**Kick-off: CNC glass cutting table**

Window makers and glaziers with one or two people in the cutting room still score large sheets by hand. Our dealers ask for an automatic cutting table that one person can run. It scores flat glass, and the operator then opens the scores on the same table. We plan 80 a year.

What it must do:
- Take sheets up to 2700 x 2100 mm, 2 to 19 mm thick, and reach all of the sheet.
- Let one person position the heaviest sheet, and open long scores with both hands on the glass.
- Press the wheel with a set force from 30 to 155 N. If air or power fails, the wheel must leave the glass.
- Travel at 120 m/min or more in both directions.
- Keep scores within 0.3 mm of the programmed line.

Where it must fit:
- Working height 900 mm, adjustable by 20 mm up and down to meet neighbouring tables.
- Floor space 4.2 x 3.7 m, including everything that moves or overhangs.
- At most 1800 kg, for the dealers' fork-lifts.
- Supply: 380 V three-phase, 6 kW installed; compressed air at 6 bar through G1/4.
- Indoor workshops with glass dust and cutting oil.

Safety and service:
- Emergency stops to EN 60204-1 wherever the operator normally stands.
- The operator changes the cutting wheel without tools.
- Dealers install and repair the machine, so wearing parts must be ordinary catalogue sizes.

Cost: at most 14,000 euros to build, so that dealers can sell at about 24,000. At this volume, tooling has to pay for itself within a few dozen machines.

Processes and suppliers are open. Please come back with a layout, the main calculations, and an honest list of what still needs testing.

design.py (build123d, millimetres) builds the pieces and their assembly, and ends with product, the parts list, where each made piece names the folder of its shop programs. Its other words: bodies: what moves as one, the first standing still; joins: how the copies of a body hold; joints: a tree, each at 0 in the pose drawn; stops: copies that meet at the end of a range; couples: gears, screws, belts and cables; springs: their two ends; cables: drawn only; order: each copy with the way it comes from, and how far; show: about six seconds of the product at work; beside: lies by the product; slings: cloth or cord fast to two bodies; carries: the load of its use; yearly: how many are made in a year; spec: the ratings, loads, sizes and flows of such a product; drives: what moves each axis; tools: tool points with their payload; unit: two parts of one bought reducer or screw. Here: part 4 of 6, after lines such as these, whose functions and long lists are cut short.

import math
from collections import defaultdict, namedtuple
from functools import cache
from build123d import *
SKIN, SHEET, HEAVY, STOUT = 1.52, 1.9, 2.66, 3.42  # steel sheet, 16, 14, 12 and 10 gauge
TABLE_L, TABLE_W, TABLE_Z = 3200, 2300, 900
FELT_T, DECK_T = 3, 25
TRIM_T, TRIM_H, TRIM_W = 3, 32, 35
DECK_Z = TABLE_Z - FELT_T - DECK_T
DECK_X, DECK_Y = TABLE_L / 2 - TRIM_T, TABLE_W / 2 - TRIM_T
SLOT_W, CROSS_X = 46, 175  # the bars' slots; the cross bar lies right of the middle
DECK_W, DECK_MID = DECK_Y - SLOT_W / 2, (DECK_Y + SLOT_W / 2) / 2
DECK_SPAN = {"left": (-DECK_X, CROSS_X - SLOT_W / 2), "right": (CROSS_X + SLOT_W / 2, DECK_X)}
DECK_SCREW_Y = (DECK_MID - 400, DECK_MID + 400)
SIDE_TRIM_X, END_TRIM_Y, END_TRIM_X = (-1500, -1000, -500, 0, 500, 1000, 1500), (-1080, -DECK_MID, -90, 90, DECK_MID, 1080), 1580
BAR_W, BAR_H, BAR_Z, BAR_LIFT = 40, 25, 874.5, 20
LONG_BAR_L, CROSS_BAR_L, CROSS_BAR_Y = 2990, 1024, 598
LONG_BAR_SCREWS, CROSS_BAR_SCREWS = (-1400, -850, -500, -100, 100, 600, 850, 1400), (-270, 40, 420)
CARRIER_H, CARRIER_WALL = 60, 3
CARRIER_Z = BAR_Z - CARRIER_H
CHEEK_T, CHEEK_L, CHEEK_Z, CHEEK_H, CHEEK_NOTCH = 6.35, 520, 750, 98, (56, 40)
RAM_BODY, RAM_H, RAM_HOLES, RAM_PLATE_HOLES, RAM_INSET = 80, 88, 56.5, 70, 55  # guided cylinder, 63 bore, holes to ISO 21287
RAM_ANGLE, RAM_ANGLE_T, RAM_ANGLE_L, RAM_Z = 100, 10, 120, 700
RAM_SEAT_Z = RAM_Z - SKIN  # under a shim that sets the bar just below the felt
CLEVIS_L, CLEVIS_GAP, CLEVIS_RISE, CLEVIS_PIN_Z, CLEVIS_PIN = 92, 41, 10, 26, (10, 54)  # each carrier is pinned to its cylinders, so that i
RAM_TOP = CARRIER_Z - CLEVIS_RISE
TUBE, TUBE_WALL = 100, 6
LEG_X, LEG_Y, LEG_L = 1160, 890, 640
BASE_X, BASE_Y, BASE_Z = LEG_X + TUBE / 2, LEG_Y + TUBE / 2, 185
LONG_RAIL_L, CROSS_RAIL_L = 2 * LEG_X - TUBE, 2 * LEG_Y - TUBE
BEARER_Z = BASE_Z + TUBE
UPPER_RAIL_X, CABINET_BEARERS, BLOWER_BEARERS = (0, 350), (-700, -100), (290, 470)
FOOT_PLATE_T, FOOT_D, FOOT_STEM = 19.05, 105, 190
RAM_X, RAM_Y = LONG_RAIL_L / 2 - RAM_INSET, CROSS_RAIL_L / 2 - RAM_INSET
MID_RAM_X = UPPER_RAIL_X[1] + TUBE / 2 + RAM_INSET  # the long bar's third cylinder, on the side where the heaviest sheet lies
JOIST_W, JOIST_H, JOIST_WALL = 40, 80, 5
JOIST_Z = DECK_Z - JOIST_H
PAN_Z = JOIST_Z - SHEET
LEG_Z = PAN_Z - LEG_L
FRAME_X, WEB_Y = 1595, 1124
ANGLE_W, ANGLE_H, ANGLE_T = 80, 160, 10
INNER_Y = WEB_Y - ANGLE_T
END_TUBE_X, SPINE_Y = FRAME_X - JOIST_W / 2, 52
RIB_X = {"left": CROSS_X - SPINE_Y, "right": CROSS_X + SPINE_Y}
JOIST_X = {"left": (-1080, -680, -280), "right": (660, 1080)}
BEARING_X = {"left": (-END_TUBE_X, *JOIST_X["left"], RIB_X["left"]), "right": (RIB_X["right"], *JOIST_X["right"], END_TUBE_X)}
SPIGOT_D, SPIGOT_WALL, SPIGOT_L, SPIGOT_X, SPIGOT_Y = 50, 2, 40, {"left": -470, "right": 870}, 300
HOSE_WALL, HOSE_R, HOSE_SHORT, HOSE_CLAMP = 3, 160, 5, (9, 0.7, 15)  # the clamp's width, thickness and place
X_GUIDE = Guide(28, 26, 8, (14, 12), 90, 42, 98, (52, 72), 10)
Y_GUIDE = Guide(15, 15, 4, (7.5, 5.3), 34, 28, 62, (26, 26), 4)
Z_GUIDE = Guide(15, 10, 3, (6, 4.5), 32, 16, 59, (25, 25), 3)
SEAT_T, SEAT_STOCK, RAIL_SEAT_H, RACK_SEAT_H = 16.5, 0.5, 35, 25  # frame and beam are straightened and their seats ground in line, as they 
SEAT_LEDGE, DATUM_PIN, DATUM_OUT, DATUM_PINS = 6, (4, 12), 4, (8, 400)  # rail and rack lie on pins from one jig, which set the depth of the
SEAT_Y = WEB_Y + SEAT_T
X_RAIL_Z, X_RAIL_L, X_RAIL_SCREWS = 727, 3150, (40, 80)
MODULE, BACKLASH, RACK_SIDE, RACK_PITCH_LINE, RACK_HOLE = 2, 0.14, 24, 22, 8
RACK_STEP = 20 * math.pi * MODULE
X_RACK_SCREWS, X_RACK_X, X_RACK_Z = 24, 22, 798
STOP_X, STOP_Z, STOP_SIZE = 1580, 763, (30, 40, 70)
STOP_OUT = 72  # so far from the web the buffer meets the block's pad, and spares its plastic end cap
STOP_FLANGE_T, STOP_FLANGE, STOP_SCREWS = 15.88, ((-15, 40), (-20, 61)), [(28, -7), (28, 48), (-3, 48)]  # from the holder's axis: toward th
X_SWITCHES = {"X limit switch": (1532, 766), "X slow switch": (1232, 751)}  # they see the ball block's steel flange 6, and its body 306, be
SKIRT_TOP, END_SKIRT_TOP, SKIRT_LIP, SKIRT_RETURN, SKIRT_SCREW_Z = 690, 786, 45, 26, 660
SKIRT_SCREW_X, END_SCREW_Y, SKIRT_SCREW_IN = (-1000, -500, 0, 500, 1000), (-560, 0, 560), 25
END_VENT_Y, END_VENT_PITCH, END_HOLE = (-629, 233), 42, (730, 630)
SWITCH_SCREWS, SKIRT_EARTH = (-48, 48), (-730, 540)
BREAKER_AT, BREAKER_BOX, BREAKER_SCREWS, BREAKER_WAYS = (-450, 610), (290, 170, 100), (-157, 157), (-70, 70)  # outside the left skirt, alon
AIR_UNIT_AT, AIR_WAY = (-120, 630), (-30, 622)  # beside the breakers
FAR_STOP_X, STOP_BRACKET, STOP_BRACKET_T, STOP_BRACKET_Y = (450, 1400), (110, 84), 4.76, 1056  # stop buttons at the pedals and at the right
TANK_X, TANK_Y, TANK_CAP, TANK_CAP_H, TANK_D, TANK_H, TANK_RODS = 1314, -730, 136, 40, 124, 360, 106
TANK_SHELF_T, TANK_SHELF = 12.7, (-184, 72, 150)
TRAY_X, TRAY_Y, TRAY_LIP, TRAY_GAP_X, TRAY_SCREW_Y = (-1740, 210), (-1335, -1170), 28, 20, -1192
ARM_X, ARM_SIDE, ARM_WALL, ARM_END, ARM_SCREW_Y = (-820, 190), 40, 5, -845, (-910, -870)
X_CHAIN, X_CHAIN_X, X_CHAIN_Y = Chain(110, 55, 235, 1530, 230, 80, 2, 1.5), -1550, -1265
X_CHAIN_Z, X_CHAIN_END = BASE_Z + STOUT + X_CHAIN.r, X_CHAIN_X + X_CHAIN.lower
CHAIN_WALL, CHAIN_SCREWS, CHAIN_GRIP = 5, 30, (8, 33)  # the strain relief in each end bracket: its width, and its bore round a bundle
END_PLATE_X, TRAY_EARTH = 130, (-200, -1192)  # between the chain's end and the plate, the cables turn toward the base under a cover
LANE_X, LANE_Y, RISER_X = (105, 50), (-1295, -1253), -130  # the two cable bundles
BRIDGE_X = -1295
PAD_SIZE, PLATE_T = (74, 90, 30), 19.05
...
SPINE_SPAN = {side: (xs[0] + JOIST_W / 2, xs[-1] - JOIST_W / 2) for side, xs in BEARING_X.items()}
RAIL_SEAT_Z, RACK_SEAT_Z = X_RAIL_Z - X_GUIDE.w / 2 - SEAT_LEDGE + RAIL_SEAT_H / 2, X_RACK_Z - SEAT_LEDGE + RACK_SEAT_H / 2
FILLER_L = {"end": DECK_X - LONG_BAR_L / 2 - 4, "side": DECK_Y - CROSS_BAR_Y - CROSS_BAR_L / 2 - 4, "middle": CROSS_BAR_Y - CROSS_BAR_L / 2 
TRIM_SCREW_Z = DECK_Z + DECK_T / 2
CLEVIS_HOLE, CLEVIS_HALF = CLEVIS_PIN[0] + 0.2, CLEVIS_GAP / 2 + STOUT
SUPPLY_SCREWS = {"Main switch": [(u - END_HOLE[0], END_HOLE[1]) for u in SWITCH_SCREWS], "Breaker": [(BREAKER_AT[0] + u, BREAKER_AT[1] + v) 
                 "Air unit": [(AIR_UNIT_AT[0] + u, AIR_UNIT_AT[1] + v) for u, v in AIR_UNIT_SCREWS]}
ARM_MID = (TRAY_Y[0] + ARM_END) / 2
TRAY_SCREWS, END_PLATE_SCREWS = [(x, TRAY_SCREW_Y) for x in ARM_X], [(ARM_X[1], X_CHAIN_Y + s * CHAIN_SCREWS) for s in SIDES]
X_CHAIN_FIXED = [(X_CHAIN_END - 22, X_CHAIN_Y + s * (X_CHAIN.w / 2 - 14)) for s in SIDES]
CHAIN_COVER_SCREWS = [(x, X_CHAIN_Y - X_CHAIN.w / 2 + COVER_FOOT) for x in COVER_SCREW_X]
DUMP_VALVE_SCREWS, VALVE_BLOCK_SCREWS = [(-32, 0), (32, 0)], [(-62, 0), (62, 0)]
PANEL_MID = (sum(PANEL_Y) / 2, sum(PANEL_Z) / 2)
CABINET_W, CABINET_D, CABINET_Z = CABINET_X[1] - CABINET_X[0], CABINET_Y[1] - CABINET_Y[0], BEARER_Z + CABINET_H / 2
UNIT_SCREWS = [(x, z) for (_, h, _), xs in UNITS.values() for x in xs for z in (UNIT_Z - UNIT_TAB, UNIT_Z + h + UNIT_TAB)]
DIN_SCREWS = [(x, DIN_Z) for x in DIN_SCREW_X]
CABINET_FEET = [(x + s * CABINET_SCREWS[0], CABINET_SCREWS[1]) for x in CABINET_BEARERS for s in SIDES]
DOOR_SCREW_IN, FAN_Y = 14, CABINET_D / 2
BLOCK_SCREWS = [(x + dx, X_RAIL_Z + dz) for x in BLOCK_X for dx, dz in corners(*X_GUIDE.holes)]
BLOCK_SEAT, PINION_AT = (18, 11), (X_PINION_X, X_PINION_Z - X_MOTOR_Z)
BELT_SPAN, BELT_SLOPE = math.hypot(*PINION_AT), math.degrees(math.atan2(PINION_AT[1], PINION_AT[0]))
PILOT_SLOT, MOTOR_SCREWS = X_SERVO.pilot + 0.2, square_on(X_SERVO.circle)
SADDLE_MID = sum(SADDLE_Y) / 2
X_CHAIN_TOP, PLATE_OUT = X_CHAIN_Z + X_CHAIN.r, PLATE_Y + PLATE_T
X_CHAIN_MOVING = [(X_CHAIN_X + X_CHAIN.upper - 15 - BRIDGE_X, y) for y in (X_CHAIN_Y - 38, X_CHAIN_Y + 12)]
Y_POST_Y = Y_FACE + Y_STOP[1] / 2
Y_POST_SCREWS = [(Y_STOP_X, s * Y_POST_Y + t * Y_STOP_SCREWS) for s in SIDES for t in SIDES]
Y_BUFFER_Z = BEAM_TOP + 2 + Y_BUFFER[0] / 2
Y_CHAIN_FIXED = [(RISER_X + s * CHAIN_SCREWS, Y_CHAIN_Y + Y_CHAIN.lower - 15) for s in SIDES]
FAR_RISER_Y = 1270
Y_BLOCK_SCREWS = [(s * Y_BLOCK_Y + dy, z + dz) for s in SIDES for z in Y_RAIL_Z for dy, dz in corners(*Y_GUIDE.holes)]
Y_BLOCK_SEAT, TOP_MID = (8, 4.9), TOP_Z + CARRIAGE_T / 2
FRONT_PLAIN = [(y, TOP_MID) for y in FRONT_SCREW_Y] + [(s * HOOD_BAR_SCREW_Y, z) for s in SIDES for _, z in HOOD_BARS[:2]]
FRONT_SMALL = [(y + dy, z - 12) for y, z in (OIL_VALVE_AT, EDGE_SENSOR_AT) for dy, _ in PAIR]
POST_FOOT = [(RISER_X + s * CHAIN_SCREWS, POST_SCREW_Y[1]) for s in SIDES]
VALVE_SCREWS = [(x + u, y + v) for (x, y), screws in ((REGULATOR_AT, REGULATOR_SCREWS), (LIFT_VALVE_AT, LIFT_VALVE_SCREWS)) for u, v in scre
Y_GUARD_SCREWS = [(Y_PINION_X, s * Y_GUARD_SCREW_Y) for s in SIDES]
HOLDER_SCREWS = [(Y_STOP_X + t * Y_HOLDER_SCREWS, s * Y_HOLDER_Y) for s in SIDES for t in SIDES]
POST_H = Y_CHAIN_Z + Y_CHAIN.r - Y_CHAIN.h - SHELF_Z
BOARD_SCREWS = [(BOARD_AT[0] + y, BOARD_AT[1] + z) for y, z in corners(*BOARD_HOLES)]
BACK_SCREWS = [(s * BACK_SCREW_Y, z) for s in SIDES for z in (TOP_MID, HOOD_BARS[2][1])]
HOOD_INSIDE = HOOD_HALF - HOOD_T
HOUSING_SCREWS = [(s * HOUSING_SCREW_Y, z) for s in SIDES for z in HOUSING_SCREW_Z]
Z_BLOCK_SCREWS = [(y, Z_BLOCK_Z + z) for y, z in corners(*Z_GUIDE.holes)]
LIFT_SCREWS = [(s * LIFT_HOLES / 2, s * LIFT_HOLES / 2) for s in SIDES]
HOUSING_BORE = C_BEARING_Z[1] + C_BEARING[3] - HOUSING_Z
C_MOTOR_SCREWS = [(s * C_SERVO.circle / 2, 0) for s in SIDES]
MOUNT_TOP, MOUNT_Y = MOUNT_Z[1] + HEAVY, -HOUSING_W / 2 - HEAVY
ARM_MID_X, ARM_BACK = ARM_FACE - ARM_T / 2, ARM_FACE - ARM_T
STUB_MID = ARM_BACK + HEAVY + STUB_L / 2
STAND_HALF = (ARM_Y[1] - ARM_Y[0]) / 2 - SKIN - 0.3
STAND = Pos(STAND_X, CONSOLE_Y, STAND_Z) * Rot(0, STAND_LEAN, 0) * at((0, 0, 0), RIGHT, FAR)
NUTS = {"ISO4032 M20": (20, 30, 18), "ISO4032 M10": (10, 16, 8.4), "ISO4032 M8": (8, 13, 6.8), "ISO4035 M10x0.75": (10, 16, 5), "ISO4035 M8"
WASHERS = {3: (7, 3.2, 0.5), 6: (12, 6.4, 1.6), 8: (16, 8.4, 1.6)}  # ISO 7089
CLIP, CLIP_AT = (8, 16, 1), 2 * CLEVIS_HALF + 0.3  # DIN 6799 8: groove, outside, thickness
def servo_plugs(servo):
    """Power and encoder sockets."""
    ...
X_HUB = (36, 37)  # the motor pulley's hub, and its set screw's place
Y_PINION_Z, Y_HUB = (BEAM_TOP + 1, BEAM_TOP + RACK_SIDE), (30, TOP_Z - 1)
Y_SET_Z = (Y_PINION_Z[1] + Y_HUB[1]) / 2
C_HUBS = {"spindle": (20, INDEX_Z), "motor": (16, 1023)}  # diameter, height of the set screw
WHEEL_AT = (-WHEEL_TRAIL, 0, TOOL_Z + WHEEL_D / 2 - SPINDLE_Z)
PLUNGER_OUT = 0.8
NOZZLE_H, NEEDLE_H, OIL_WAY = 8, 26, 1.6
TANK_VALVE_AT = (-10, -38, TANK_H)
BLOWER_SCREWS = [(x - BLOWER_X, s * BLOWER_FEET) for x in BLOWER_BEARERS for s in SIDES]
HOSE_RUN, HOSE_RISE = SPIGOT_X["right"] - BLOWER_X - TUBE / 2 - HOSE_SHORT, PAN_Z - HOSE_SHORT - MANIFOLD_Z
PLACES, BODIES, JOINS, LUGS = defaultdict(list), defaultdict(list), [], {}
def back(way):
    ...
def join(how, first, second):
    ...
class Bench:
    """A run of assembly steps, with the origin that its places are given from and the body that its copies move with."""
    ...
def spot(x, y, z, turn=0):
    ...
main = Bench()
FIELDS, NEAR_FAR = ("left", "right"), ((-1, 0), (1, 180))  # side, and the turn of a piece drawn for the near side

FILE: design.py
LOW_RAIL_Z, HIGH_RAIL_Z, TOP_TUBE_Z = BASE_Z + TUBE / 2, PAN_Z - TUBE / 2, JOIST_Z + JOIST_H / 2

# ---- The welded base: MAG fillets
LEG_CORNERS = [(1, 1, 0), (-1, 1, 90), (-1, -1, 180), (1, -1, 270)]
legs = {}
for sx, sy, turn in LEG_CORNERS:
    legs[sx, sy] = main.put("Leg", spot(sx * LEG_X, sy * LEG_Y, LEG_Z + LEG_L / 2, turn))
    join("weld", legs[sx, sy], main.put("Foot plate", spot(sx * LEG_X, sy * LEG_Y, LEG_Z - FOOT_PLATE_T), DOWN))
long_rails, end_rails = {}, {}
for s, turn in NEAR_FAR:
    for level, z in (("low", LOW_RAIL_Z), ("high", JOIST_Z - TUBE / 2)):
        long_rails[s, level] = main.put("Long rail", spot(0, s * LEG_Y, z, turn), (0, s, 0), 150)
        join("weld", long_rails[s, level], legs[-1, s] + legs[1, s])
for s, turn in ((1, 0), (-1, 180)):
    for level, z in (("low", LOW_RAIL_Z), ("high", HIGH_RAIL_Z)):
        end_rails[s, level] = main.put("End rail", spot(s * LEG_X, 0, z, turn), (s, 0, 0), 150)
        join("weld", end_rails[s, level], legs[s, -1] + legs[s, 1])
    join("weld", end_rails[s, "low"], main.put("Tank shelf", spot(s * TANK_X, TANK_Y, BASE_Z - TANK_SHELF_T, turn), DOWN))
    join("weld", end_rails[s, "high"], main.put("Cylinder bracket", spot(s * LONG_RAIL_L / 2, 0, RAM_SEAT_Z - RAM_ANGLE_T, 90 * s), (-s, 0, 0)))
join("weld", main.put("Cross rail", [spot(x, 0, LOW_RAIL_Z) for x in CABINET_BEARERS + BLOWER_BEARERS], DOWN, 150), long_rails[-1, "low"] + long_rails[1, "low"])
for s, turn in NEAR_FAR:
    join("weld", long_rails[s, "high"], main.put("Cylinder bracket", spot(CROSS_X, s * CROSS_RAIL_L / 2, RAM_SEAT_Z - RAM_ANGLE_T, turn), (0, -s, 0)))
upper_rails = main.put("Cross rail", [spot(x, 0, HIGH_RAIL_Z) for x in UPPER_RAIL_X], UP, 150)
join("weld", upper_rails, long_rails[-1, "high"] + long_rails[1, "high"])
join("weld", upper_rails[1:], main.put("Cylinder bracket", spot(MID_RAM_X - RAM_INSET, 0, RAM_SEAT_Z - RAM_ANGLE_T, -90), RIGHT))

# ---- The top frame: four air rooms, their floors stitch-welded and sealed
pans, pan_spigots, spines, rims, seats, crossers = {}, {}, {}, {}, {}, defaultdict(list)
for side in FIELDS:
    for s, turn in NEAR_FAR:
        pans[side, s] = main.put(f"{side.title()} air pan", Pos(SPIGOT_X[side], s * SPIGOT_Y, PAN_Z if s > 0 else JOIST_Z) * Rot(180 - turn, 0, 0))
        pan_spigots[side, s] = main.put("Spigot", spot(SPIGOT_X[side], s * SPIGOT_Y, PAN_Z - SPIGOT_L / 2), DOWN)
        join("weld", pans[side, s], pan_spigots[side, s])
        spines[side, s] = main.put(f"{side.title()} spine", spot(sum(SPINE_SPAN[side]) / 2, s * SPINE_Y, TOP_TUBE_Z), UP, 100)
        rib = main.put("Rib", spot(RIB_X[side], s * RIB_Y, TOP_TUBE_Z, 180 - turn), UP, 100)
        joists = main.put("Joist", [spot(x, s * JOIST_Y, TOP_TUBE_Z, 180 - turn) for x in JOIST_X[side]], UP, 100)
        join("weld", rib + joists, spines[side, s] + long_rails[s, "high"])
        join("weld", pans[side, s], spines[side, s] + rib + long_rails[s, "high"])
        rims[side, s] = spines[side, s] + rib
        crossers[s] += rib + joists
end_tubes = {side: main.put("End tube", spot(s * END_TUBE_X, 0, TOP_TUBE_Z), UP, 100) for side, s in zip(FIELDS, SIDES)}
for (side, s), spine in spines.items():
    join("weld", end_tubes[side], spine + pans[side, s])
for s, turn in NEAR_FAR:
    side_angle = main.put("Side angle", spot(0, s * WEB_Y, DECK_Z - ANGLE_H, turn), (0, s, 0), 120)
    join("weld", side_angle, crossers[s] + end_tubes["left"] + end_tubes["right"] + pans["left", s] + pans["right", s])
    for side in FIELDS:
        rims[side, s] += side_angle + end_tubes[side]
    for name, x, z in (("Rail seat", 0, RAIL_SEAT_Z), ("Rack seat", X_RACK_X, RACK_SEAT_Z)):
        seats[name, s] = main.put(name, spot(x, s * (WEB_Y + SEAT_T / 2), z, turn), (0, s, 0))
        join("weld", side_angle, seats[name, s])
join("weld", side_angle, main.put("Stop bracket", [at((x, STOP_BRACKET_Y, DECK_Z - ANGLE_H), FAR, LEFT) for x in FAR_STOP_X], DOWN))
join("weld", end_tubes["left"], main.put("Console pad", at((-FRAME_X, STUB_AT[0], CONSOLE_PAD[2]), LEFT, NEAR), LEFT))

# ---- Feet
for sx, sy, _ in LEG_CORNERS:
    foot = Bench(origin=Pos(sx * LEG_X, sy * LEG_Y, 0))
    foot.step(foot.new("Levelling foot", Pos()) + foot.new("Foot pad", Pos()))
    foot.put("Nut M20", Pos(0, 0, LEG_Z - FOOT_PLATE_T - NUTS["ISO4032 M20"][2]), UP, 90)
    main.take(f"foot {len(PLACES['Foot pad'])}", foot, DOWN, 70)

# ---- Breakout bars
# The cylinders' screws are tightened once their bar has been centred in its slot and run through its stroke.
RAMS = {"long bar": [spot(-RAM_X, 0, RAM_Z), spot(RAM_X, 0, RAM_Z, 180), spot(MID_RAM_X, 0, RAM_Z)], "cross bar": [spot(CROSS_X, -RAM_Y, RAM_Z, 90), spot(CROSS_X, RAM_Y, RAM_Z, -90)]}
rams = {bar: [] for bar in RAMS}
for bar, places in RAMS.items():
    for place in places:
        main.put("Cylinder shim", place * Pos(0, 0, -SKIN), tuple(place.x_axis.direction), 110)
        rams[bar] += main.step(main.new("Bar cylinder", place) + main.new("Bar piston", place, bar), tuple(place.x_axis.direction), 130)  # from there each comes up between the low cross rails
        main.washered("Button screw", 8, 25, [(place * Pos(x, y, -SKIN - RAM_ANGLE_T)).position for x, y in corners(RAM_HOLES, RAM_HOLES)], DOWN)  # low heads, as the cabinet passes under them


def pin_on(bench, places):
    """Hangs a clevis on a carrier over each of its cylinders."""
    for place in places:
        foot, across = place * Pos(0, 0, RAM_TOP - RAM_Z), place.y_axis.direction
        pin = foot * at((0, CLEVIS_HALF, CLEVIS_PIN_Z), FAR, DOWN)
        bench.put("Clevis", foot, DOWN, 40)
        join("snap", bench.put("Clevis pin", pin, tuple(across), 60), bench.put("Retaining clip", pin * Pos(0, 0, -CLIP_AT - CLIP[2]), UP, 15))


crossing = Bench("cross bar")
halves = [c for s in SIDES for c in crossing.put("Cross carrier", spot(CROSS_X, s * CROSS_BAR_Y, CARRIER_Z + CARRIER_H / 2, 90 * s))]
for s in SIDES:
    join("weld", halves, crossing.put("Crossing cheek", at((CROSS_X + s * BAR_W / 2, 0, CHEEK_Z), (s, 0, 0), (0, s, 0)), (s, 0, 0)))
pin_on(crossing, RAMS["cross bar"])
main.take("cross carrier", crossing, UP, 160)
lengthwise = Bench("long bar")
lengthwise.put("Long carrier", spot(0, 0, CARRIER_Z + CARRIER_H / 2))
pin_on(lengthwise, RAMS["long bar"])
main.take("long carrier", lengthwise, UP, 100)
for bar, places in RAMS.items():
    main.screws("Button screw", 8, 12, [(p * Pos(x, 0, RAM_TOP + STOUT - RAM_Z)).position for p in places for x in about(RAM_PLATE_HOLES)], UP, bar, path=[[0, 0, 100]])
main.put("Long bar", spot(0, 0, BAR_Z + BAR_H / 2), body="long bar")
main.put("Pan screw 4.8x19", [at((x, 0, BAR_Z - CARRIER_WALL), DOWN) for x in LONG_BAR_SCREWS], DOWN, 250, "long bar")
main.put("Cross bar", [spot(CROSS_X, s * CROSS_BAR_Y, BAR_Z + BAR_H / 2, 90 * s) for s in SIDES], body="cross bar")
main.put("Pan screw 4.8x19", [at((CROSS_X, s * (CROSS_BAR_Y + y), BAR_Z - CARRIER_WALL), DOWN) for s in SIDES for y in CROSS_BAR_SCREWS], DOWN, 85, "cross bar")

# ---- Blower, manifold and valves
BLOWER = spot(BLOWER_X, BLOWER_Y, BEARER_Z)
blower = main.put("Blower", BLOWER, FAR, 600)
main.washered("Cap screw", 6, 16, [(BLOWER_X + x, BLOWER_Y + y, BEARER_Z + 6) for x, y in BLOWER_SCREWS], UP)
join("clamp", blower, main.put("Blower filter", BLOWER * at((-TUBE / 2, 0, BLOWER_AXIS), LEFT, NEAR), path=[[-30, 0, 0], [0, 450, 0]]))  # it is changed behind the far side skirt
manifold = Bench(origin=Pos(BLOWER_X, 0, MANIFOLD_Z))
tube = manifold.put("Manifold", Pos(0, MANIFOLD_Y, 0))
join("weld", tube, manifold.put("Manifold flange", at((0, MANIFOLD_Y + MANIFOLD_L / 2, 0), FAR), FAR))
join("weld", tube, manifold.put("Manifold foot", Pos(0, MANIFOLD_Y - MANIFOLD_L / 2, -BLOWER_OUTLET[1]), NEAR))
outlets = {(side, t): manifold.put("Spigot", at((s * (TUBE + SPIGOT_L) / 2, t * SPIGOT_Y, 0), RIGHT), (s, 0, 0)) for side, s in zip(FIELDS, SIDES) for t in SIDES}
join("weld", tube, sum(outlets.values(), []))
main.take("manifold", manifold, NEAR, 1400)
main.screws("Cap screw", 8, 16, [(BLOWER_X + x, MANIFOLD_Y + MANIFOLD_L / 2, MANIFOLD_Z + z) for x, z in corners(2 * MANIFOLD_SCREWS, 2 * MANIFOLD_SCREWS)], NEAR)
main.washered("Cap screw", 6, 12, [(BLOWER_BEARERS[0], MANIFOLD_FOOT_Y, BEARER_Z + HEAVY)], UP)
for (side, t), outlet in outlets.items():
    s = SIDES[FIELDS.index(side)]
    place = spot(BLOWER_X + s * (TUBE / 2 + HOSE_SHORT), t * SPIGOT_Y, MANIFOLD_Z, 90 - 90 * s)
    # The clamps are hung loose on the spigots, and the hose is bent and pushed on under them
    clamps = main.put("Hose clamp", place * at((HOSE_CLAMP[2], 0, 0), RIGHT, UP), (s, 0, 0)) + main.put("Hose clamp", place * Pos(HOSE_RUN, 0, HOSE_RISE - HOSE_CLAMP[2]), DOWN)
    hose = main.put("Air hose", place, in_place="threaded")
    join("press", hose, outlet + pan_spigots[side, t])
    join("clamp", hose, clamps)
PANEL_X = LONG_RAIL_L / 2 - PANEL_T
DUMP_VALVE, VALVE_BLOCK = (at((PANEL_X, y, z), LEFT, NEAR) for y, z in (DUMP_VALVE_AT, VALVE_BLOCK_AT))
panel = Bench()
panel.put("Valve panel", at((PANEL_X + PANEL_T, *PANEL_MID), LEFT, NEAR))
for name, place, screws in (("Dump valve", DUMP_VALVE, DUMP_VALVE_SCREWS), ("Valve block", VALVE_BLOCK, VALVE_BLOCK_SCREWS)):
    panel.put(name, place, LEFT)
    panel.screws("Cap screw", 5, 10, [(place * Pos(x, y, 3)).position for x, y in screws], LEFT)
main.take("valve panel", panel, LEFT, 100)
main.screws("Button screw", 6, 16, [(PANEL_X, y, HIGH_RAIL_Z) for y in PANEL_SCREW_Y], LEFT, path=[[-150, 0, 0], [0, 0, -250]])

# ---- Cabinet
cabinet = Bench()
shell = cabinet.put("Cabinet shell", at((CABINET_MID, CABINET_Y[1], CABINET_Z), NEAR))
cabinet.clinch(shell, 4, [(x, CABINET_Y[1], z) for x, z in UNIT_SCREWS + DIN_SCREWS], FAR)
for x, way in zip(CABINET_X, (RIGHT, LEFT)):
    wall = Bench()
    side = wall.put("Cabinet side", at((x, CABINET_Y[1], CABINET_Z), way, NEAR))
    wall.clinch(side, 4, [(x + way[0] * DOOR_SCREW_IN, CABINET_Y[0] + SHEET, CABINET_Z + z) for z in DOOR_SCREW_Z], FAR)
    wall.clinch(side, 4, [(x + way[0] * SHEET, CABINET_Y[1] - FAN_Y + y, CABINET_Z) for y in FILTER_SCREWS], way)
    if way is LEFT:
        wall.clinch(side, 4, [(x, CABINET_Y[1] - FAN_Y + y, CABINET_Z + z) for y, z in corners(FAN_HOLES, FAN_HOLES)], RIGHT)
    cabinet.take(side[0].lower(), wall, back(way))
    join("weld", shell, side)
cabinet.earth_stud("cabinet", shell, SHEET, at((CABINET_EARTH[0], CABINET_WALL_Y, CABINET_EARTH[1]), NEAR, UP))
FAN = at((CABINET_X[1] - SHEET, CABINET_Y[1] - FAN_Y, CABINET_Z), LEFT)
cabinet.put("Fan", FAN, LEFT, 50)
cabinet.screws("Cap screw", 4, 45, [(FAN * Pos(x, y, FAN_SIZE[1])).position for x, y in corners(FAN_HOLES, FAN_HOLES)], LEFT)
for x, s in zip(CABINET_X, SIDES):
    cabinet.put("Cabinet filter", at((x, CABINET_Y[1] - FAN_Y, CABINET_Z), (s, 0, 0), (0, s, 0)), (s, 0, 0), 30)
    cabinet.screws("Button screw", 4, 8, [(x + 3 * s, CABINET_Y[1] - FAN_Y + y, CABINET_Z) for y in FILTER_SCREWS], (s, 0, 0))
for name, (_, xs) in UNITS.items():
    cabinet.put(name, [at((x, CABINET_WALL_Y, UNIT_Z), NEAR) for x in xs], NEAR, 250)
cabinet.screws("Cap screw", 4, 8, [(x, CABINET_WALL_Y - 3, z) for x, z in UNIT_SCREWS], NEAR)
din_rail = cabinet.put("DIN rail", at((0, CABINET_WALL_Y, DIN_Z), NEAR), NEAR, 250)
cabinet.screws("Cap screw", 4, 6, [(x, CABINET_WALL_Y - DIN_RAIL[3], z) for x, z in DIN_SCREWS], NEAR)
for name, (_, xs) in RAIL_UNITS.items():
    join("snap", din_rail, cabinet.put(name, [at((x, CABINET_WALL_Y, DIN_Z), NEAR) for x in xs], NEAR, 250))
cabinet.gland([at((x, CABINET_Y[1], CABINET_WAY_Z), FAR) for x in CABINET_WAYS.values()], FAR)
main.take("cabinet", cabinet, path=[[0, 0, 4], [0, -400, 0]])
main.washered("Cap screw", 6, 12, on(CABINET_FEET, BEARER_Z + SHEET), UP)
main.gland([at((x, CABINET_GLAND_Y, BEARER_Z), DOWN, FAR) for x in LANE_X], DOWN, path=[[0, 0, 40], [-30, 0, 0], [0, -250, 0]])
for name, x, y, way in (("frame", CABINET_BEARERS[0], MANIFOLD_FOOT_Y, NEAR), ("frame to skirt", CABINET_BEARERS[0], BLOWER_Y + BLOWER_FEET, LEFT), ("frame to tray", CABINET_BEARERS[1], MANIFOLD_FOOT_Y, LEFT)):
    main.earth_screw(name, at((x, y, BEARER_Z), UP, way))
door = Bench()
door.earth_stud("door", door.put("Cabinet door", at((CABINET_MID, CABINET_Y[0], CABINET_Z), NEAR)), SHEET, at((DOOR_EARTH[0], CABINET_Y[0], DOOR_EARTH[1]), FAR))
main.take("door", door, NEAR, 150)
main.screws("Button screw", 4, 8, [(CABINET_MID + s * (CABINET_W / 2 - DOOR_SCREW_IN), CABINET_Y[0] - SHEET, CABINET_Z + z) for s in SIDES for z in DOOR_SCREW_Z], NEAR)

# ---- X rails, racks, blocks and stops
x_racks, x_pads, x_buffers = {}, {}, {}
for s, turn in NEAR_FAR:
    out = (0, s, 0)
    for name, x, edge in (("Rail seat", 0, X_RAIL_Z - X_GUIDE.w / 2), ("Rack seat", X_RACK_X, X_RACK_Z)):
        join("press", seats[name, s], main.put("Datum pin", [at((x + u, s * (SEAT_Y + DATUM_OUT), edge - DATUM_PIN[0] / 2), back(out)) for u in spaced(*DATUM_PINS)], out, 12))
    main.put("X rail", at((0, s * SEAT_Y, X_RAIL_Z), out), out)
    main.screws("Cap screw", 8, 25, [(x, s * (SEAT_Y + X_GUIDE.h - X_GUIDE.seat[1]), X_RAIL_Z) for x in spaced(*X_RAIL_SCREWS)], out)
    x_racks[s] = main.put("X rack", spot(X_RACK_X, s * (SEAT_Y + RACK_SIDE / 2), X_RACK_Z, turn), out)
    main.screws("Cap screw", 6, 25, [(X_RACK_X + x, s * (SEAT_Y + RACK_SIDE - 7), X_RACK_Z + RACK_HOLE) for x in spaced(X_RACK_SCREWS, RACK_STEP)], out)
    main.put("X block", [at((BRIDGE_X + x, s * SEAT_Y, X_RAIL_Z), out) for x in BLOCK_X], LEFT, 500, "bridge")
    for name, (x, z) in X_SWITCHES.items():
        main.put(name, at((s * x, s * INNER_Y, z), back(out)), back(out), 60)
    for end in SIDES:
        stop, middle = Bench(), (-end, 0, 0)
        foot = stop.put("Stop flange", at((end * STOP_X, s * (WEB_Y + STOP_FLANGE_T * (s != end)), STOP_Z), (0, end, 0), middle))
        join("weld", foot, stop.put("Stop holder", at((end * STOP_X, s * (WEB_Y + STOP_FLANGE_T + STOP_SIZE[2] / 2), STOP_Z), out, middle), out))
        main.take(f"stop {len(PLACES['Stop holder'])}", stop, out, 70)
        main.screws("Button screw", 10, 25, [(end * (STOP_X - u), s * (WEB_Y + STOP_FLANGE_T), STOP_Z + v) for u, v in STOP_SCREWS], out)
        x_buffers[s, end] = main.put("X buffer", at((end * (STOP_X - STOP_SIZE[0] / 2), s * (WEB_Y + STOP_OUT), STOP_Z), middle), middle, 15)

# ---- Deck, felt and trims
decks = {(side, s): main.put(f"{side.title()} deck", spot(sum(DECK_SPAN[side]) / 2, s * DECK_MID, TRIM_SCREW_Z)) for side in FIELDS for s in SIDES}
main.screws("Flat screw", 5, 35, [(x, s * y, DECK_Z + DECK_T) for side in FIELDS for x in BEARING_X[side] for s in SIDES for y in DECK_SCREW_Y], UP)
for field, board in decks.items():
    join("glue", board, rims[field])  # bedded level on polyurethane sealant, which shuts the air room
for side, s in zip(FIELDS, SIDES):
    join("glue", main.put("End filler", spot(s * (DECK_X - FILLER_L["end"] / 2), 0, TRIM_SCREW_Z)), decks[side, -1] + decks[side, 1])
    join("glue", main.put("Side filler", spot(CROSS_X, s * (DECK_Y - FILLER_L["side"] / 2), TRIM_SCREW_Z, 90)), decks["left", s] + decks["right", s])
    join("glue", main.put("Middle filler", spot(CROSS_X, s * (SLOT_W + FILLER_L["middle"]) / 2, TRIM_SCREW_Z, 90)), decks["left", s] + decks["right", s])
felts = []
for (side, s), board in decks.items():
    felts += main.put(f"{side.title()} felt", Pos(CROSS_X, 0, TABLE_Z - FELT_T / 2) * Rot(0 if s > 0 else 180, 0, 0))
    join("glue", board, felts[-1:])
for s, turn in NEAR_FAR:
    main.put("End trim", at((s * TABLE_L / 2, 0, TABLE_Z), DOWN, (0, -s, 0)))
    main.put("Wood screw 4x20", [Pos(s * END_TRIM_X, y, TABLE_Z) for y in END_TRIM_Y], UP, 25)
for s, turn in NEAR_FAR:
    main.put("Side trim", spot(0, s * (DECK_Y + TRIM_T / 2), TABLE_Z - TRIM_H / 2, turn), (0, s, 0))
    main.put("Wood screw 4x25", [at((x, s * TABLE_W / 2, TRIM_SCREW_Z), (0, s, 0)) for x in SIDE_TRIM_X], (0, s, 0), 30)

# ---- The bridge's two ends, each with its drive
# To change a belt: take off the right-hand stops, the front guard and the motor, and push the bridge on until the pinion has left the rack.
BRIDGE = Pos(BRIDGE_X, 0, 0)
ENDS = {-1: "near", 1: "far"}


def mesh_turn(travel, teeth):
    """How far a pinion has turned since a tooth last stood in a gap of its rack."""
    return math.degrees(math.remainder(travel, math.pi * MODULE) / (MODULE * teeth / 2))


def bearing(bench, size, place, inner_body, way, travel):
    return bench.step(bench.new(f"Outer ring {size}", place) + bench.new(f"Inner ring {size}", place, inner_body), way, travel)


x_drive = {}
for s, name in ENDS.items():
    out, inward, pinion_body, rotor_body = (0, s, 0), (0, -s, 0), f"{name} pinion", f"{name} rotor"
    axis = BRIDGE * Pos(X_PINION_X, s * PINION_Y, X_PINION_Z)
    spun = axis * Rot(0, mesh_turn(BRIDGE_X + X_PINION_X - X_RACK_X, X_PINION_TEETH), 0) * at((0, 0, 0), out)
    unit = Bench("bridge", spun)  # the shaft stands on its pinion, and each bearing is pressed down it by its inner ring
    pinion = unit.put("Pinion shaft", Pos(), body=pinion_body)
    unit.put("Key", Pos(), RIGHT, 10, pinion_body)
    large = unit.put("X pinion pulley", Pos(), UP, 50, pinion_body)
    unit.put("Pulley spacer", Pos(0, 0, DISH_FLOOR), UP, 45, pinion_body)
    cartridge = Bench("bridge", axis * at((0, 0, 0), out))
    cartridge.put("Cartridge", Pos())
    rings = bearing(cartridge, 6203, Pos(0, 0, X_BEARING_AT[0]), pinion_body, UP, 40)[1:]
    unit.take(f"{name} first bearing", cartridge, UP, 45)
    unit.put("Bearing spacer", Pos(0, 0, X_BEARING_AT[0] + X_BEARING[3]), UP, 30, pinion_body)
    rings += bearing(unit, 6203, Pos(0, 0, X_BEARING_AT[1]), pinion_body, UP, 20)[1:]
    join("press", pinion, rings)
    unit.put("Shaft washer", Pos(0, 0, CARTRIDGE_ENDS[1]), UP, 10, pinion_body)
    unit.screws("Button screw", 8, 16, [(0, 0, CARTRIDGE_ENDS[1] + WASHER_T)], UP, pinion_body)
    end = Bench("bridge", BRIDGE)
    plate = end.put(f"{name.title()} side plate", at((0, s * PLATE_Y, X_MOTOR_Z), NEAR))
    join("press", plate, end.put("Dowel", [Pos(x, s * (PLATE_Y + PLATE_T / 2), SADDLE_Z - DOWEL_L / 2) for x in DOWEL_X], UP, 20))
    end.take(f"{name} cartridge", unit, inward, 20)
    end.screws("Cap screw", 5, 16, [(X_PINION_X + x, s * (PINION_Y + CARTRIDGE_FLANGE[1]), X_PINION_Z + z) for x, z in square_on(CARTRIDGE_CIRCLE)], inward)
    MOTOR = at((0, s * PLATE_OUT, X_MOTOR_Z), inward)
    motor = end.step(end.new("X motor", MOTOR) + end.new("X motor shaft", MOTOR, rotor_body), out, 70)
    end.put("Nut M8", [at((x, s * (PLATE_Y + NUT_POCKET[2]), X_MOTOR_Z + z), inward) for x, z in MOTOR_SCREWS], inward, 12)
    end.screws("Cap screw", 8, 30, [(x, s * (PLATE_OUT + X_SERVO.flange), X_MOTOR_Z + z) for x, z in MOTOR_SCREWS], out)
    small = end.put("X motor pulley", at((0, s * PINION_Y, X_MOTOR_Z), out), inward, 40, rotor_body)
    end.screws("Set screw", 5, 8, [(-X_SERVO.shaft / 2 - 8, s * (PINION_Y + X_HUB[1] + 1), X_MOTOR_Z)], LEFT, rotor_body)
    belt = end.put("X belt", Pos(0, s * PINION_Y, X_MOTOR_Z) * Rot(0, -BELT_SLOPE, 0) * at((0, 0, 0), out), in_place="wound")  # endless, laid on with the motor slid in
    for half, points in GUARD_SCREWS.items():
        end.guard(f"{name.title()} {half} guard", at((0, s * PLATE_Y, X_MOTOR_Z), inward), [(x, s * (z - X_MOTOR_Z)) for x, z in points], PLATE_T, 25, inward,
                  path=[[60, 0, 0] if half == "front" else [-70, 0, -10], [0, -s * 90, 0]])
    end.earth_screw(f"{name} plate", at((BRIDGE_EARTH[0], s * PLATE_OUT, BRIDGE_EARTH[1]), out, LEFT))
    if s < 0:
        end.earth_screw("plate to duct", at((DUCT_BOND[0], -PLATE_OUT, DUCT_BOND[1]), out, LEFT))
    end.put("X home switch", at((HOME_X, s * PLATE_OUT, HOME_Z), out), out, 70)
    x_pads[s] = main.put("Block pad", [at((BRIDGE_X + x, s * (PLATE_Y - PAD_SIZE[2] / 2), X_RAIL_Z), out) for x in BLOCK_X], out, 40, "bridge")
    main.take(f"{name} end", end, out, 90)
    main.screws("Cap screw", 10, 50, [(BRIDGE_X + x, s * (PLATE_OUT - BLOCK_SEAT[1]), z) for x, z in BLOCK_SCREWS], out, "bridge")
    x_drive[s] = {"pinion": pinion, "large": large, "small": small, "belt": belt, "motor": motor, "plugs": [(BRIDGE * MOTOR * Pos(*p)).position for p in servo_plugs(X_SERVO)]}

# ---- Beam and duct
# The beam is drilled through its own rails and rack, so each tapped hole follows the hole over it; they are marked, and go back where they lay.
beam = Bench("bridge", BRIDGE)
beam.put("Beam", Pos(0, 0, BEAM_Z))
beam.put("Y rail", [at((BEAM_W / 2, 0, z), RIGHT) for z in Y_RAIL_Z], RIGHT)
beam.screws("Cap screw", 4, 20, [(BEAM_W / 2 + Y_GUIDE.h - Y_GUIDE.seat[1], y, z) for z in Y_RAIL_Z for y in spaced(*Y_RAIL_SCREWS)], RIGHT)
y_rack = beam.put("Y rack", at((Y_RACK_BACK, 0, BEAM_TOP + RACK_SIDE / 2), RIGHT, NEAR))
beam.screws("Cap screw", 6, 30, [(Y_RACK_BACK + RACK_HOLE, y, BEAM_TOP + RACK_SIDE - 7) for y in spaced(Y_RACK_SCREWS, RACK_STEP)], UP)
beam.put("Y block", [at((BEAM_W / 2, CARRIAGE_Y + s * Y_BLOCK_Y, z), RIGHT) for s in SIDES for z in Y_RAIL_Z], NEAR, 520, "carriage")
y_posts = beam.put("Stop post", [Pos(Y_STOP_X, s * Y_POST_Y, BEAM_TOP + Y_STOP[2] / 2) for s in SIDES], UP, 15)
beam.screws("Button screw", 8, 45, on(Y_POST_SCREWS, BEAM_TOP + Y_STOP[2]), UP)
beam.put("Saddle", [spot(0, s * SADDLE_MID, SADDLE_Z, 180 - turn) for s, turn in NEAR_FAR], DOWN)
beam.washered("Cap screw", 8, 35, [(x, s * y, SADDLE_Z) for s in SIDES for x in BEAM_SCREWS[0] for y in BEAM_SCREWS[1]], DOWN)
main.take("beam", beam, UP, 100)
main.screws("Cap screw", 8, 25, [(BRIDGE_X + x, s * (PLATE_Y + PLATE_T / 2), BEAM_Z - 9) for s in SIDES for x in SADDLE_SCREW_X], UP, "bridge")
duct = Bench("bridge", BRIDGE)
profile = duct.put("Cable duct", Pos(DUCT_X, 0, BEAM_Z))
join("snap", profile, duct.put("Duct grommet", [Pos(RISER_X, y, BEAM_Z) for y in (*LANE_Y, FAR_RISER_Y)], DOWN, 10))
join("snap", profile, duct.put("Roof grommet", at((RISER_X, Y_CHAIN_HOLE, DUCT_TOP), DOWN), UP, 10))
duct.earth_screw("duct", at((DUCT_PORT_X[0], DUCT_EARTH_Y, BEAM_Z), DOWN, NEAR))
main.take("duct", duct, UP, 250)
for s in SIDES:
    main.put("End cap", at((BRIDGE_X, s * BEAM_L / 2 + CAP_T * (s > 0), BEAM_Z), NEAR), (0, s, 0), 30, "bridge")
    main.screws("Button screw", 5, 20, [(BRIDGE_X + x, s * (BEAM_L / 2 + CAP_T), z) for x, z in CAP_SCREWS], (0, s, 0), "bridge")

# ---- The swivel, on its slide
CARRIAGE = Pos(BRIDGE_X, CARRIAGE_Y, 0)
head = Bench("slide", CARRIAGE * Pos(TOOL_X, 0, 0))
stack = Bench("slide", head.origin)  # the spindle stands on its head, and each bearing is pressed down it by its inner ring
spindle = stack.put("Spindle", Pos(0, 0, SPINDLE_Z), body="swivel")
rings = bearing(stack, 6000, Pos(0, 0, C_BEARING_Z[0]), "swivel", UP, 75)[1:]
stack.put("Spindle spacer", Pos(0, 0, C_BEARING_Z[0] + C_BEARING[3]), UP, 65, "swivel")
stack.put("Housing spacer", Pos(0, 0, C_BEARING_Z[0] + C_BEARING[3]), UP, 65)
rings += bearing(stack, 6000, Pos(0, 0, C_BEARING_Z[1]), "swivel", UP, 45)[1:]
join("press", spindle, rings)
head.put("Spindle housing", Pos(0, 0, HOUSING_Z))
head.take("spindle", stack, DOWN, 75)
head.put("Bearing cover", Pos(0, 0, HOUSING_Z - COVER_T), DOWN, 20)
head.screws("Cap screw", 3, 10, on(corners(2 * COVER_SCREWS, 2 * COVER_SCREWS), HOUSING_Z - COVER_T), DOWN)
head.put("Pulley sleeve", Pos(0, 0, HOUSING_Z + HOUSING_BORE), UP, 30, "swivel")
c_large = head.put("Spindle pulley", Pos(0, 0, C_BELT_Z[0]), UP, 30, "swivel")
head.put("Spindle nut", Pos(0, 0, C_PULLEY_TOP), UP, 10, "swivel")
head.screws("Set screw", 3, 5, [(C_BEARING[0] / 2 + 5, 0, C_HUBS["spindle"][1])], RIGHT, "swivel")
head.put("Index flag", at((0, -C_HUBS["spindle"][0] / 2, INDEX_Z), NEAR), NEAR, 8, "swivel")
head.step(head.new("Wheel holder", Pos(0, 0, SPINDLE_Z), "swivel") + head.new("Cutting wheel", Pos(0, 0, SPINDLE_Z) * at(WHEEL_AT, FAR), "wheel"), DOWN, 15)
head.screws("Set screw", 4, 5, [(SOCKET_D / 2 - 0.5 + 5, 0, SPINDLE_Z + SOCKET_SCREW)], RIGHT, "swivel")  # set once, just touching the flat: it keys the holder and lets it slide
head.put("Ball plunger", at((DIMPLE - SOCKET_D / 2 - PLUNGER_OUT, 0, SPINDLE_Z + SOCKET_SCREW), LEFT), LEFT, 12, "swivel")
head.put("Lift slide", at((SLIDE_X - TOOL_X, 0, SLIDE_TOP), DOWN, FAR), LEFT, 40)
head.screws("Cap screw", 4, 20, [(SLIDE_X - TOOL_X, y, z) for y, z in HOUSING_SCREWS], LEFT)
head.put("Motor mount", Pos(0, 0, MOUNT_Z[1]), NEAR, 70)
head.screws("Cap screw", 4, 10, [(x - TOOL_X, MOUNT_Y, z) for x, z in MOUNT_SCREWS], NEAR)
head.put("Oil nozzle", Pos(0, 0, MOUNT_TOP), UP, 15)
head.put("Index switch", at((0, MOUNT_Y, INDEX_Z), NEAR), NEAR, 20)
C_MOTOR = at((C_MOTOR_X, 0, MOUNT_TOP), DOWN) * Rot(0, 0, 45)
swivel_motor = Bench("swivel rotor", CARRIAGE)
c_motor = swivel_motor.step(swivel_motor.new("Swivel motor", C_MOTOR, "slide") + swivel_motor.new("Swivel motor shaft", at(C_MOTOR.position, DOWN)))
c_small = swivel_motor.put("Swivel motor pulley", Pos(C_MOTOR_X, 0, C_BELT_Z[0]), DOWN, 25)
swivel_motor.screws("Set screw", 3, 5, [(C_MOTOR_X + C_SERVO.shaft / 2 - C_SHAFT_FLAT + 5, 0, C_HUBS["motor"][1])], RIGHT)

# ---- The carriage
car = Bench("carriage", CARRIAGE)
car.put("Front plate", at((FRONT_X, 0, TOP_Z), RIGHT))
car.put("Top plate", Pos(0, 0, TOP_Z), LEFT)
car.screws("Cap screw", 5, 25, [(FACE_X, y, TOP_MID) for y in FRONT_SCREW_Y], RIGHT)
car.put("Hood bar", [Pos(x, 0, z) for x, z in HOOD_BARS[:2]], LEFT, 30)
car.screws("Cap screw", 5, 25, [(FACE_X, y, z) for y, z in FRONT_PLAIN[len(FRONT_SCREW_Y):]], RIGHT)
REDUCER, Y_TURN = Pos(Y_PINION_X, 0, SHELF_Z), Rot(0, 0, mesh_turn(CARRIAGE_Y, Y_PINION_TEETH))
reducer = car.step(car.new("Reducer", REDUCER) + car.new("Reducer output", REDUCER * Y_TURN, "y pinion") + car.new("Reducer input", REDUCER, "y rotor"))
car.screws("Cap screw", 5, 20, [(Y_PINION_X + x, y, TOP_Z) for x, y in square_on(REDUCER_CIRCLE)], DOWN)
y_pinion = car.put("Y pinion", Pos(Y_PINION_X, 0, Y_PINION_Z[0]) * Y_TURN, DOWN, 40, "y pinion")
car.screws("Set screw", 5, 8, [(Y_PINION_X - Y_SERVO.shaft / 2 - 8, 0, Y_SET_Z)], LEFT, "y pinion")
Y_MOTOR = at((Y_PINION_X, 0, SHELF_Z + REDUCER_H), DOWN)
y_motor = car.step(car.new("Y motor", Y_MOTOR) + car.new("Y motor shaft", Y_MOTOR, "y rotor"), UP, 40)
car.screws("Cap screw", 5, 16, [(Y_PINION_X + x, y, SHELF_Z + REDUCER_H + Y_SERVO.flange) for x, y in square_on(Y_SERVO.circle)], UP)
car.guard("Pinion guard", at((Y_PINION_X, 0, TOP_Z), DOWN), [(0, y) for _, y in Y_GUARD_SCREWS], CARRIAGE_T, 20, DOWN, 45)
car.put("Buffer holder", [spot(Y_STOP_X, s * Y_HOLDER_Y, TOP_Z - Y_HOLDER[2] / 2, 180 - turn) for s, turn in NEAR_FAR], DOWN, 45)

car.screws("Cap screw", 6, 25, on(HOLDER_SCREWS, SHELF_Z), UP)
y_buffers = [car.put("Y buffer", at((Y_STOP_X, s * (Y_HOLDER_Y + Y_HOLDER[1] / 2), Y_BUFFER_Z), (0, s, 0)), (0, s, 0), 15)[0] for s in SIDES]
car.put("Y end switch", [Pos(p) for p in on(Y_SWITCHES, SHELF_Z)], UP, 30)
REGULATOR, LIFT_VALVE = Pos(*REGULATOR_AT, SHELF_Z), Pos(*LIFT_VALVE_AT, SHELF_Z)
car.put("Pressure regulator", REGULATOR)
car.put("Lift valve", LIFT_VALVE)
car.screws("Cap screw", 4, 12, on(VALVE_SCREWS, SHELF_Z + 3), UP)
car.clinch(car.put("Chain post", at((RISER_X, POST_Y + HEAVY / 2, SHELF_Z), NEAR)), 4, [(x, POST_SCREW_Y[0], SHELF_Z + POST_H - HEAVY) for x, _ in POST_FOOT], DOWN)
car.screws("Cap screw", 4, 12, on(POST_FOOT, SHELF_Z + HEAVY), UP)
rear = Bench("carriage", CARRIAGE)
BOARD_X = TOP_BACK - BACK_T + BOARD_STANDOFF
back_plate = rear.put("Back plate", at((TOP_BACK - BACK_T, 0, HOOD_Z), RIGHT))
join("press", back_plate, rear.put("Standoff", [at((TOP_BACK - BACK_T, y, z), RIGHT) for y, z in BOARD_SCREWS], LEFT, 15))
rear.put("Junction board", at((BOARD_X, *BOARD_AT), RIGHT), RIGHT, 20)
rear.screws("Cap screw", 3, 6, [(BOARD_X + BOARD_SIZE[2], y, z) for y, z in BOARD_SCREWS], RIGHT)
rear.put("Hood bar", Pos(HOOD_BARS[2][0], 0, HOOD_BARS[2][1]), RIGHT, 30)
rear.screws("Button screw", 5, 16, [(TOP_BACK - BACK_T, y, z) for y, z in BACK_SCREWS[1::2]], LEFT)
car.take("back plate", rear, LEFT, 40)
car.screws("Button screw", 5, 16, [(TOP_BACK - BACK_T, y, z) for y, z in BACK_SCREWS[::2]], LEFT)
car.put("Z rail", at((FACE_X, 0, Z_RAIL_Z), RIGHT, UP), RIGHT)
car.screws("Cap screw", 3, 14, [(FACE_X + Z_GUIDE.h - Z_GUIDE.seat[1], 0, Z_RAIL_Z + z) for z in spaced(*Z_RAIL_SCREWS)], RIGHT)
lift = Bench("carriage", CARRIAGE)
LIFT = Pos(LIFT_X, 0, LIFT_Z)
lift.put("Lift bracket", at((FACE_X, 0, LIFT_ANGLE_Z), UP, NEAR))
lift_cylinder = lift.step(lift.new("Lift cylinder", LIFT) + lift.new("Lift rod", LIFT, "slide"), UP, 70)
lift.screws("Cap screw", 5, 16, [(LIFT_X + x, y, LIFT_ANGLE_Z) for x, y in LIFT_SCREWS], DOWN)
lift.put("Thin nut M8", Pos(LIFT_X, 0, SLIDE_TOP + WASHERS[8][2]), DOWN, 30, "slide")
car.take("lift cylinder", lift, RIGHT, 40)
car.screws("Cap screw", 6, 16, [(FACE_X + LIFT_ANGLE_T, s * LIFT_SCREW[0], LIFT_SCREW[1]) for s in SIDES], RIGHT)
car.put("Z block", at((FACE_X, 0, Z_BLOCK_Z), RIGHT, UP), DOWN, 170, "slide")
car.put("Washer M8", Pos(LIFT_X, 0, SLIDE_TOP), DOWN, 25, "slide")
car.take("swivel", head, DOWN, 190)
car.washered("Cap screw", 3, 14, [(SLIDE_X + SLIDE_T, y, z) for y, z in Z_BLOCK_SCREWS], RIGHT, "slide")
ROD_UNDER = at((LIFT_X, 0, SLIDE_TOP - SLIDE_T), DOWN)
car.put("Washer M8", ROD_UNDER, DOWN, 10, "slide")
car.put("Thin nut M8", ROD_UNDER * Pos(0, 0, WASHERS[8][2]), DOWN, 10, "slide")  # tightened once the slide has been run through its stroke
car.put("Needle valve", Pos(TOOL_X, 0, MOUNT_TOP + NOZZLE_H), UP, 10, "slide")
SPRING_TOP = LIFT_Z + SPRING_FITTED
car.put("Thin nut M8", Pos(LIFT_X, SPRING_Y, SLIDE_TOP), RIGHT, 40, "slide")
car.put("Spring rod", Pos(LIFT_X, SPRING_Y, SLIDE_TOP - SLIDE_T + SPRING_ROD), UP, 130, "slide")
spring = car.put("Return spring", Pos(LIFT_X, SPRING_Y, LIFT_Z), UP, 100)
car.put("Washer M8", Pos(LIFT_X, SPRING_Y, SPRING_TOP), UP, 20, "slide")
for k in range(2):  # locked against each other
    car.put("Thin nut M8", Pos(LIFT_X, SPRING_Y, SPRING_TOP + WASHERS[8][2] + 4 * k), UP, 20, "slide")
car.take("swivel motor", swivel_motor, UP, 40)
car.screws("Cap screw", 4, 16, [(C_MOTOR_X + x, y, MOUNT_TOP + C_SERVO.flange) for x, y in C_MOTOR_SCREWS], UP, "slide")
car.put("Lock nut M4", [at((C_MOTOR_X + x, y, MOUNT_Z[1]), DOWN, FAR) for x, y in C_MOTOR_SCREWS], DOWN, 10, "slide")
c_belt = car.put("Swivel belt", spot(C_MOTOR_X, 0, 0, 180) * Pos(0, 0, C_BELT_Z[0]), body="slide", in_place="wound")  # endless, laid on with the motor slid in
car.put("Swivel guard", at((TOOL_X, HOUSING_W / 2 + SKIN, C_GUARD_Z[1]), NEAR), FAR, 50, "slide")
car.screws("Cap screw", 4, 8, [(x, HOUSING_W / 2 + SKIN, z) for x, z in MOUNT_SCREWS], FAR, "slide")
OIL_VALVE, EDGE_SENSOR = at((FACE_X, *OIL_VALVE_AT), RIGHT), at((FACE_X, *EDGE_SENSOR_AT), RIGHT)
car.put("Oil valve", OIL_VALVE, RIGHT)
car.put("Edge sensor", EDGE_SENSOR, RIGHT)
car.screws("Cap screw", 3, 10, [(FACE_X + 3, y, z) for y, z in FRONT_SMALL], RIGHT)
main.take("carriage", car, UP, 260)
main.screws("Cap screw", 4, 12, [(BRIDGE_X + FACE_X - Y_BLOCK_SEAT[1], CARRIAGE_Y + y, z) for y, z in Y_BLOCK_SCREWS], RIGHT, "carriage")

# ---- Skirts, tanks, tray and chains
for s in SIDES:
    out = (s, 0, 0)
    wall, face = Bench(), at((s * (BASE_X + SKIN), 0, 0), out, (0, s, 0))
    skirt = wall.put("End skirt" if s > 0 else "Supply skirt", face * Pos(0, 0, -SKIN))
    ways = [(t * END_HOLE[0], END_HOLE[1]) for t in SIDES] if s > 0 else [END_HOLE, AIR_WAY]
    join("snap", skirt, wall.put("Skirt grommet", [face * at((u, z, 0), DOWN) for u, z in ways], out, 10))
    if s < 0:
        wall.earth_stud("skirt", skirt, SKIN, at((-BASE_X, -SKIRT_EARTH[0], SKIRT_EARTH[1]), RIGHT, NEAR))
        MAIN_SWITCH, BREAKER, AIR_UNIT = (face * Pos(*p) for p in ((-END_HOLE[0], END_HOLE[1]), BREAKER_AT, AIR_UNIT_AT))
        for name, place, foot in (("Main switch", MAIN_SWITCH, 4), ("Breaker", BREAKER, 4), ("Air unit", AIR_UNIT, 3)):
            wall.put(name, place, out, 90)
            wall.screws("Button screw", 5, 16, [(face * Pos(u, z, foot)).position for u, z in SUPPLY_SCREWS[name]], out)
            wall.put("Lock nut M5", [face * at((u, z, -SKIN), DOWN) for u, z in SUPPLY_SCREWS[name]], RIGHT, 15)
    main.take(skirt[0].lower(), wall, path=[[s * 200, 0, 0], [0, 0, -100], [s * 300, 0, 0]])
    main.screws("Button screw", 5, 10, [(s * (BASE_X + SKIN), y, z) for y, z in (*((t * LEG_Y, SKIRT_SCREW_Z) for t in SIDES), *((y, HIGH_RAIL_Z) for y in END_SCREW_Y))], out)
    main.screws("Button screw", 5, 10, [(s * (LEG_X + SKIRT_SCREW_IN), y, BASE_Z - SKIN) for y in END_SCREW_Y], DOWN)
    TANK = Pos(s * TANK_X, TANK_Y, BASE_Z)
    name = "Air receiver" if s > 0 else "Oil tank"
    main.step(main.new(f"{name} caps", TANK) + main.new(f"{name} tube", TANK * Pos(0, 0, TANK_CAP_H)), path=[[0, 0, 30], [s * 400, 0, 0]])
    main.put("Nut M10", [at((s * TANK_X + x, TANK_Y + y, BASE_Z - TANK_SHELF_T), DOWN) for x, y in corners(TANK_RODS, TANK_RODS)], DOWN, 20)
main.put("Relief valve", Pos(-TANK_X, TANK_Y, BASE_Z) * Pos(*TANK_VALVE_AT) * Rot(0, 0, 180), UP, 12)
for s in SIDES:
    out = (0, s, 0)
    under_stop = {"path": [[0, 60, 0], [0, 0, -100], [0, 300, 0]]} if s > 0 else {}  # the far one passes under the stop button
    main.put("Side skirt", at((0, s * BASE_Y, 0), out, (-s, 0, 0)), out, 100, **under_stop)
    main.screws("Button screw", 5, 10, [(t * LEG_X, s * (BASE_Y + SKIN), SKIRT_SCREW_Z) for t in SIDES], out)
    main.screws("Button screw", 5, 10, [(x, s * (LEG_Y + SKIRT_SCREW_IN), BASE_Z - SKIN) for x in SKIRT_SCREW_X], DOWN)
for x in ARM_X:
    arm = main.put("Tray arm", Pos(x, ARM_MID, BASE_Z - ARM_SIDE / 2), DOWN, 50)
    main.screws("Cap screw", 6, 12, [(x, y, BASE_Z - ARM_WALL) for y in ARM_SCREW_Y], DOWN, path=[[0, 0, -55]])
    join("press", arm, main.put("Tube plug", at((x, TRAY_Y[0], BASE_Z - ARM_SIDE / 2), NEAR), NEAR, 20))
tray = Bench()
trough = tray.put("Chain tray", Pos(0, X_CHAIN_Y, BASE_Z))
tray.clinch(trough, 6, on(X_CHAIN_FIXED, BASE_Z), DOWN)
tray.earth_stud("tray", trough, STOUT, at((*TRAY_EARTH, BASE_Z), DOWN, FAR))
main.take("tray", tray)
main.screws("Button screw", 5, 10, on(TRAY_SCREWS, BASE_Z + STOUT), UP)
main.put("Chain end plate", Pos(END_PLATE_X, X_CHAIN_Y, BASE_Z + STOUT))
main.screws("Button screw", 5, 12, on(END_PLATE_SCREWS, BASE_Z + STOUT + SHEET), UP)
hanger = Bench("bridge", BRIDGE)
hanger.clinch(hanger.put("Chain hanger", Pos(0, -PLATE_OUT, X_CHAIN_TOP)), 6, on(X_CHAIN_MOVING, X_CHAIN_TOP + STOUT), UP)
main.take("hanger", hanger, NEAR, 200)
main.screws("Button screw", 6, 12, [(BRIDGE_X + x, -PLATE_OUT - STOUT, HANGER_Z) for x in HANGER_SCREWS], NEAR, "bridge")
x_chain = main.put("Bridge chain", Pos(X_CHAIN_X, X_CHAIN_Y, X_CHAIN_Z), in_place="threaded")  # both chains are unrolled into place
main.screws("Button screw", 6, 16, on(X_CHAIN_FIXED, BASE_Z + STOUT + CHAIN_WALL), UP, path=[[0, 0, 75]])
main.screws("Button screw", 6, 16, [(BRIDGE_X + x, y, X_CHAIN_TOP - CHAIN_WALL) for x, y in X_CHAIN_MOVING], DOWN, "bridge", path=[[0, 0, -75]])
main.put("Chain cover", at((0, X_CHAIN_Y - X_CHAIN.w / 2 + SHEET, BASE_Z + STOUT), NEAR))
main.screws("Button screw", 4, 6, on(CHAIN_COVER_SCREWS, BASE_Z + STOUT + SHEET), UP, path=[[0, 0, 75]])
y_chain = main.put("Carriage chain", at((BRIDGE_X + RISER_X, Y_CHAIN_Y, Y_CHAIN_Z), UP, FAR), body="bridge", in_place="threaded")
main.screws("Button screw", 4, 12, [(BRIDGE_X + x, y, DUCT_TOP + CHAIN_WALL) for x, y in Y_CHAIN_FIXED], UP, "bridge")
main.screws("Button screw", 4, 12, [(BRIDGE_X + x, CARRIAGE_Y + POST_SCREW_Y[0], SHELF_Z + POST_H + CHAIN_WALL) for x, _ in POST_FOOT], UP, "carriage")

# ---- Hood
hood = Bench("carriage", CARRIAGE * Pos(HOOD_X, 0, HOOD_Z))
shells = hood.put("Near hood half", Pos()) + hood.put("Far hood half", Pos(), FAR)
join("glue", shells, hood.put("Hood band", Rot(0, 45, 0), (0.7071, 0, 0.7071)))
for s, half in zip(SIDES, shells):
    join("press", [half], hood.put("Hood sleeve", [at((x - HOOD_X, s * HOOD_INSIDE, z - HOOD_Z), (0, s, 0)) for x, z in HOOD_BARS], (0, s, 0), 8))
main.take("hood", hood, UP, 500)
for s in SIDES:
    main.screws("Button screw", 4, 12, [(BRIDGE_X + x, CARRIAGE_Y + s * HOOD_HALF, z) for x, z in HOOD_BARS], (0, s, 0), "carriage")

# ---- Console
arm = Bench()
heel = lambda x: at((x, ARM_Y[0], ARM_Z[0]), RIGHT)
outer = arm.put("Outer cheek", heel(ARM_BACK))
skins = arm.put("Heel skin", heel(ARM_BACK + HEAVY), RIGHT, 130) + arm.put("Throat skin", heel(ARM_BACK + HEAVY), RIGHT, 130)
arm_stub = arm.put("Arm stub", Pos(STUB_MID, *STUB_AT), RIGHT, 130)
inner = arm.put("Inner cheek", heel(ARM_FACE - HEAVY), RIGHT, 150)
join("weld", outer + inner, skins + arm_stub)  # the stub is welded to the outer cheek before the inner one shuts the box
arm_top = arm.put("Arm top", Pos(ARM_MID_X, CONSOLE_Y, ARM_TOP))
join("weld", outer + inner, arm_top + arm.put("Arm tail", at((ARM_MID_X, ARM_TAIL, sum(ARM_Z) / 2), FAR), FAR))
join("weld", arm_stub, arm.put("Arm flange", at((STUB_X + FLANGE_T, STUB_AT[0], CONSOLE_PAD[2]), LEFT, NEAR), RIGHT))
gussets = arm.put("Desk gusset", [at((ARM_BACK, y, DESK_Z), NEAR) for y in GUSSET_Y], LEFT)
desk = arm.put("Desk", Pos(*KEYBOARD_AT, DESK_Z))
join("weld", gussets, outer + desk)
join("weld", outer, desk)
stand = arm.put("Display stand", STAND)
join("weld", arm_top, stand)
RIBS = [at((STAND_X, CONSOLE_Y + s * STAND_RIB_Y + HEAVY / 2, STAND_Z), NEAR) for s in SIDES]
ribs = arm.put("Stand rib", RIBS, RIGHT, 110)
join("weld", arm_top + stand, ribs)
for s in SIDES:
    arm.clinch(stand, 4, [(STAND * Pos(s * (STAND_HALF - HEAVY), z, STAND_SCREWS[0])).position for z in STAND_SCREWS[1]], (0, -s, 0))
main.take("console arm", arm, LEFT, 100)
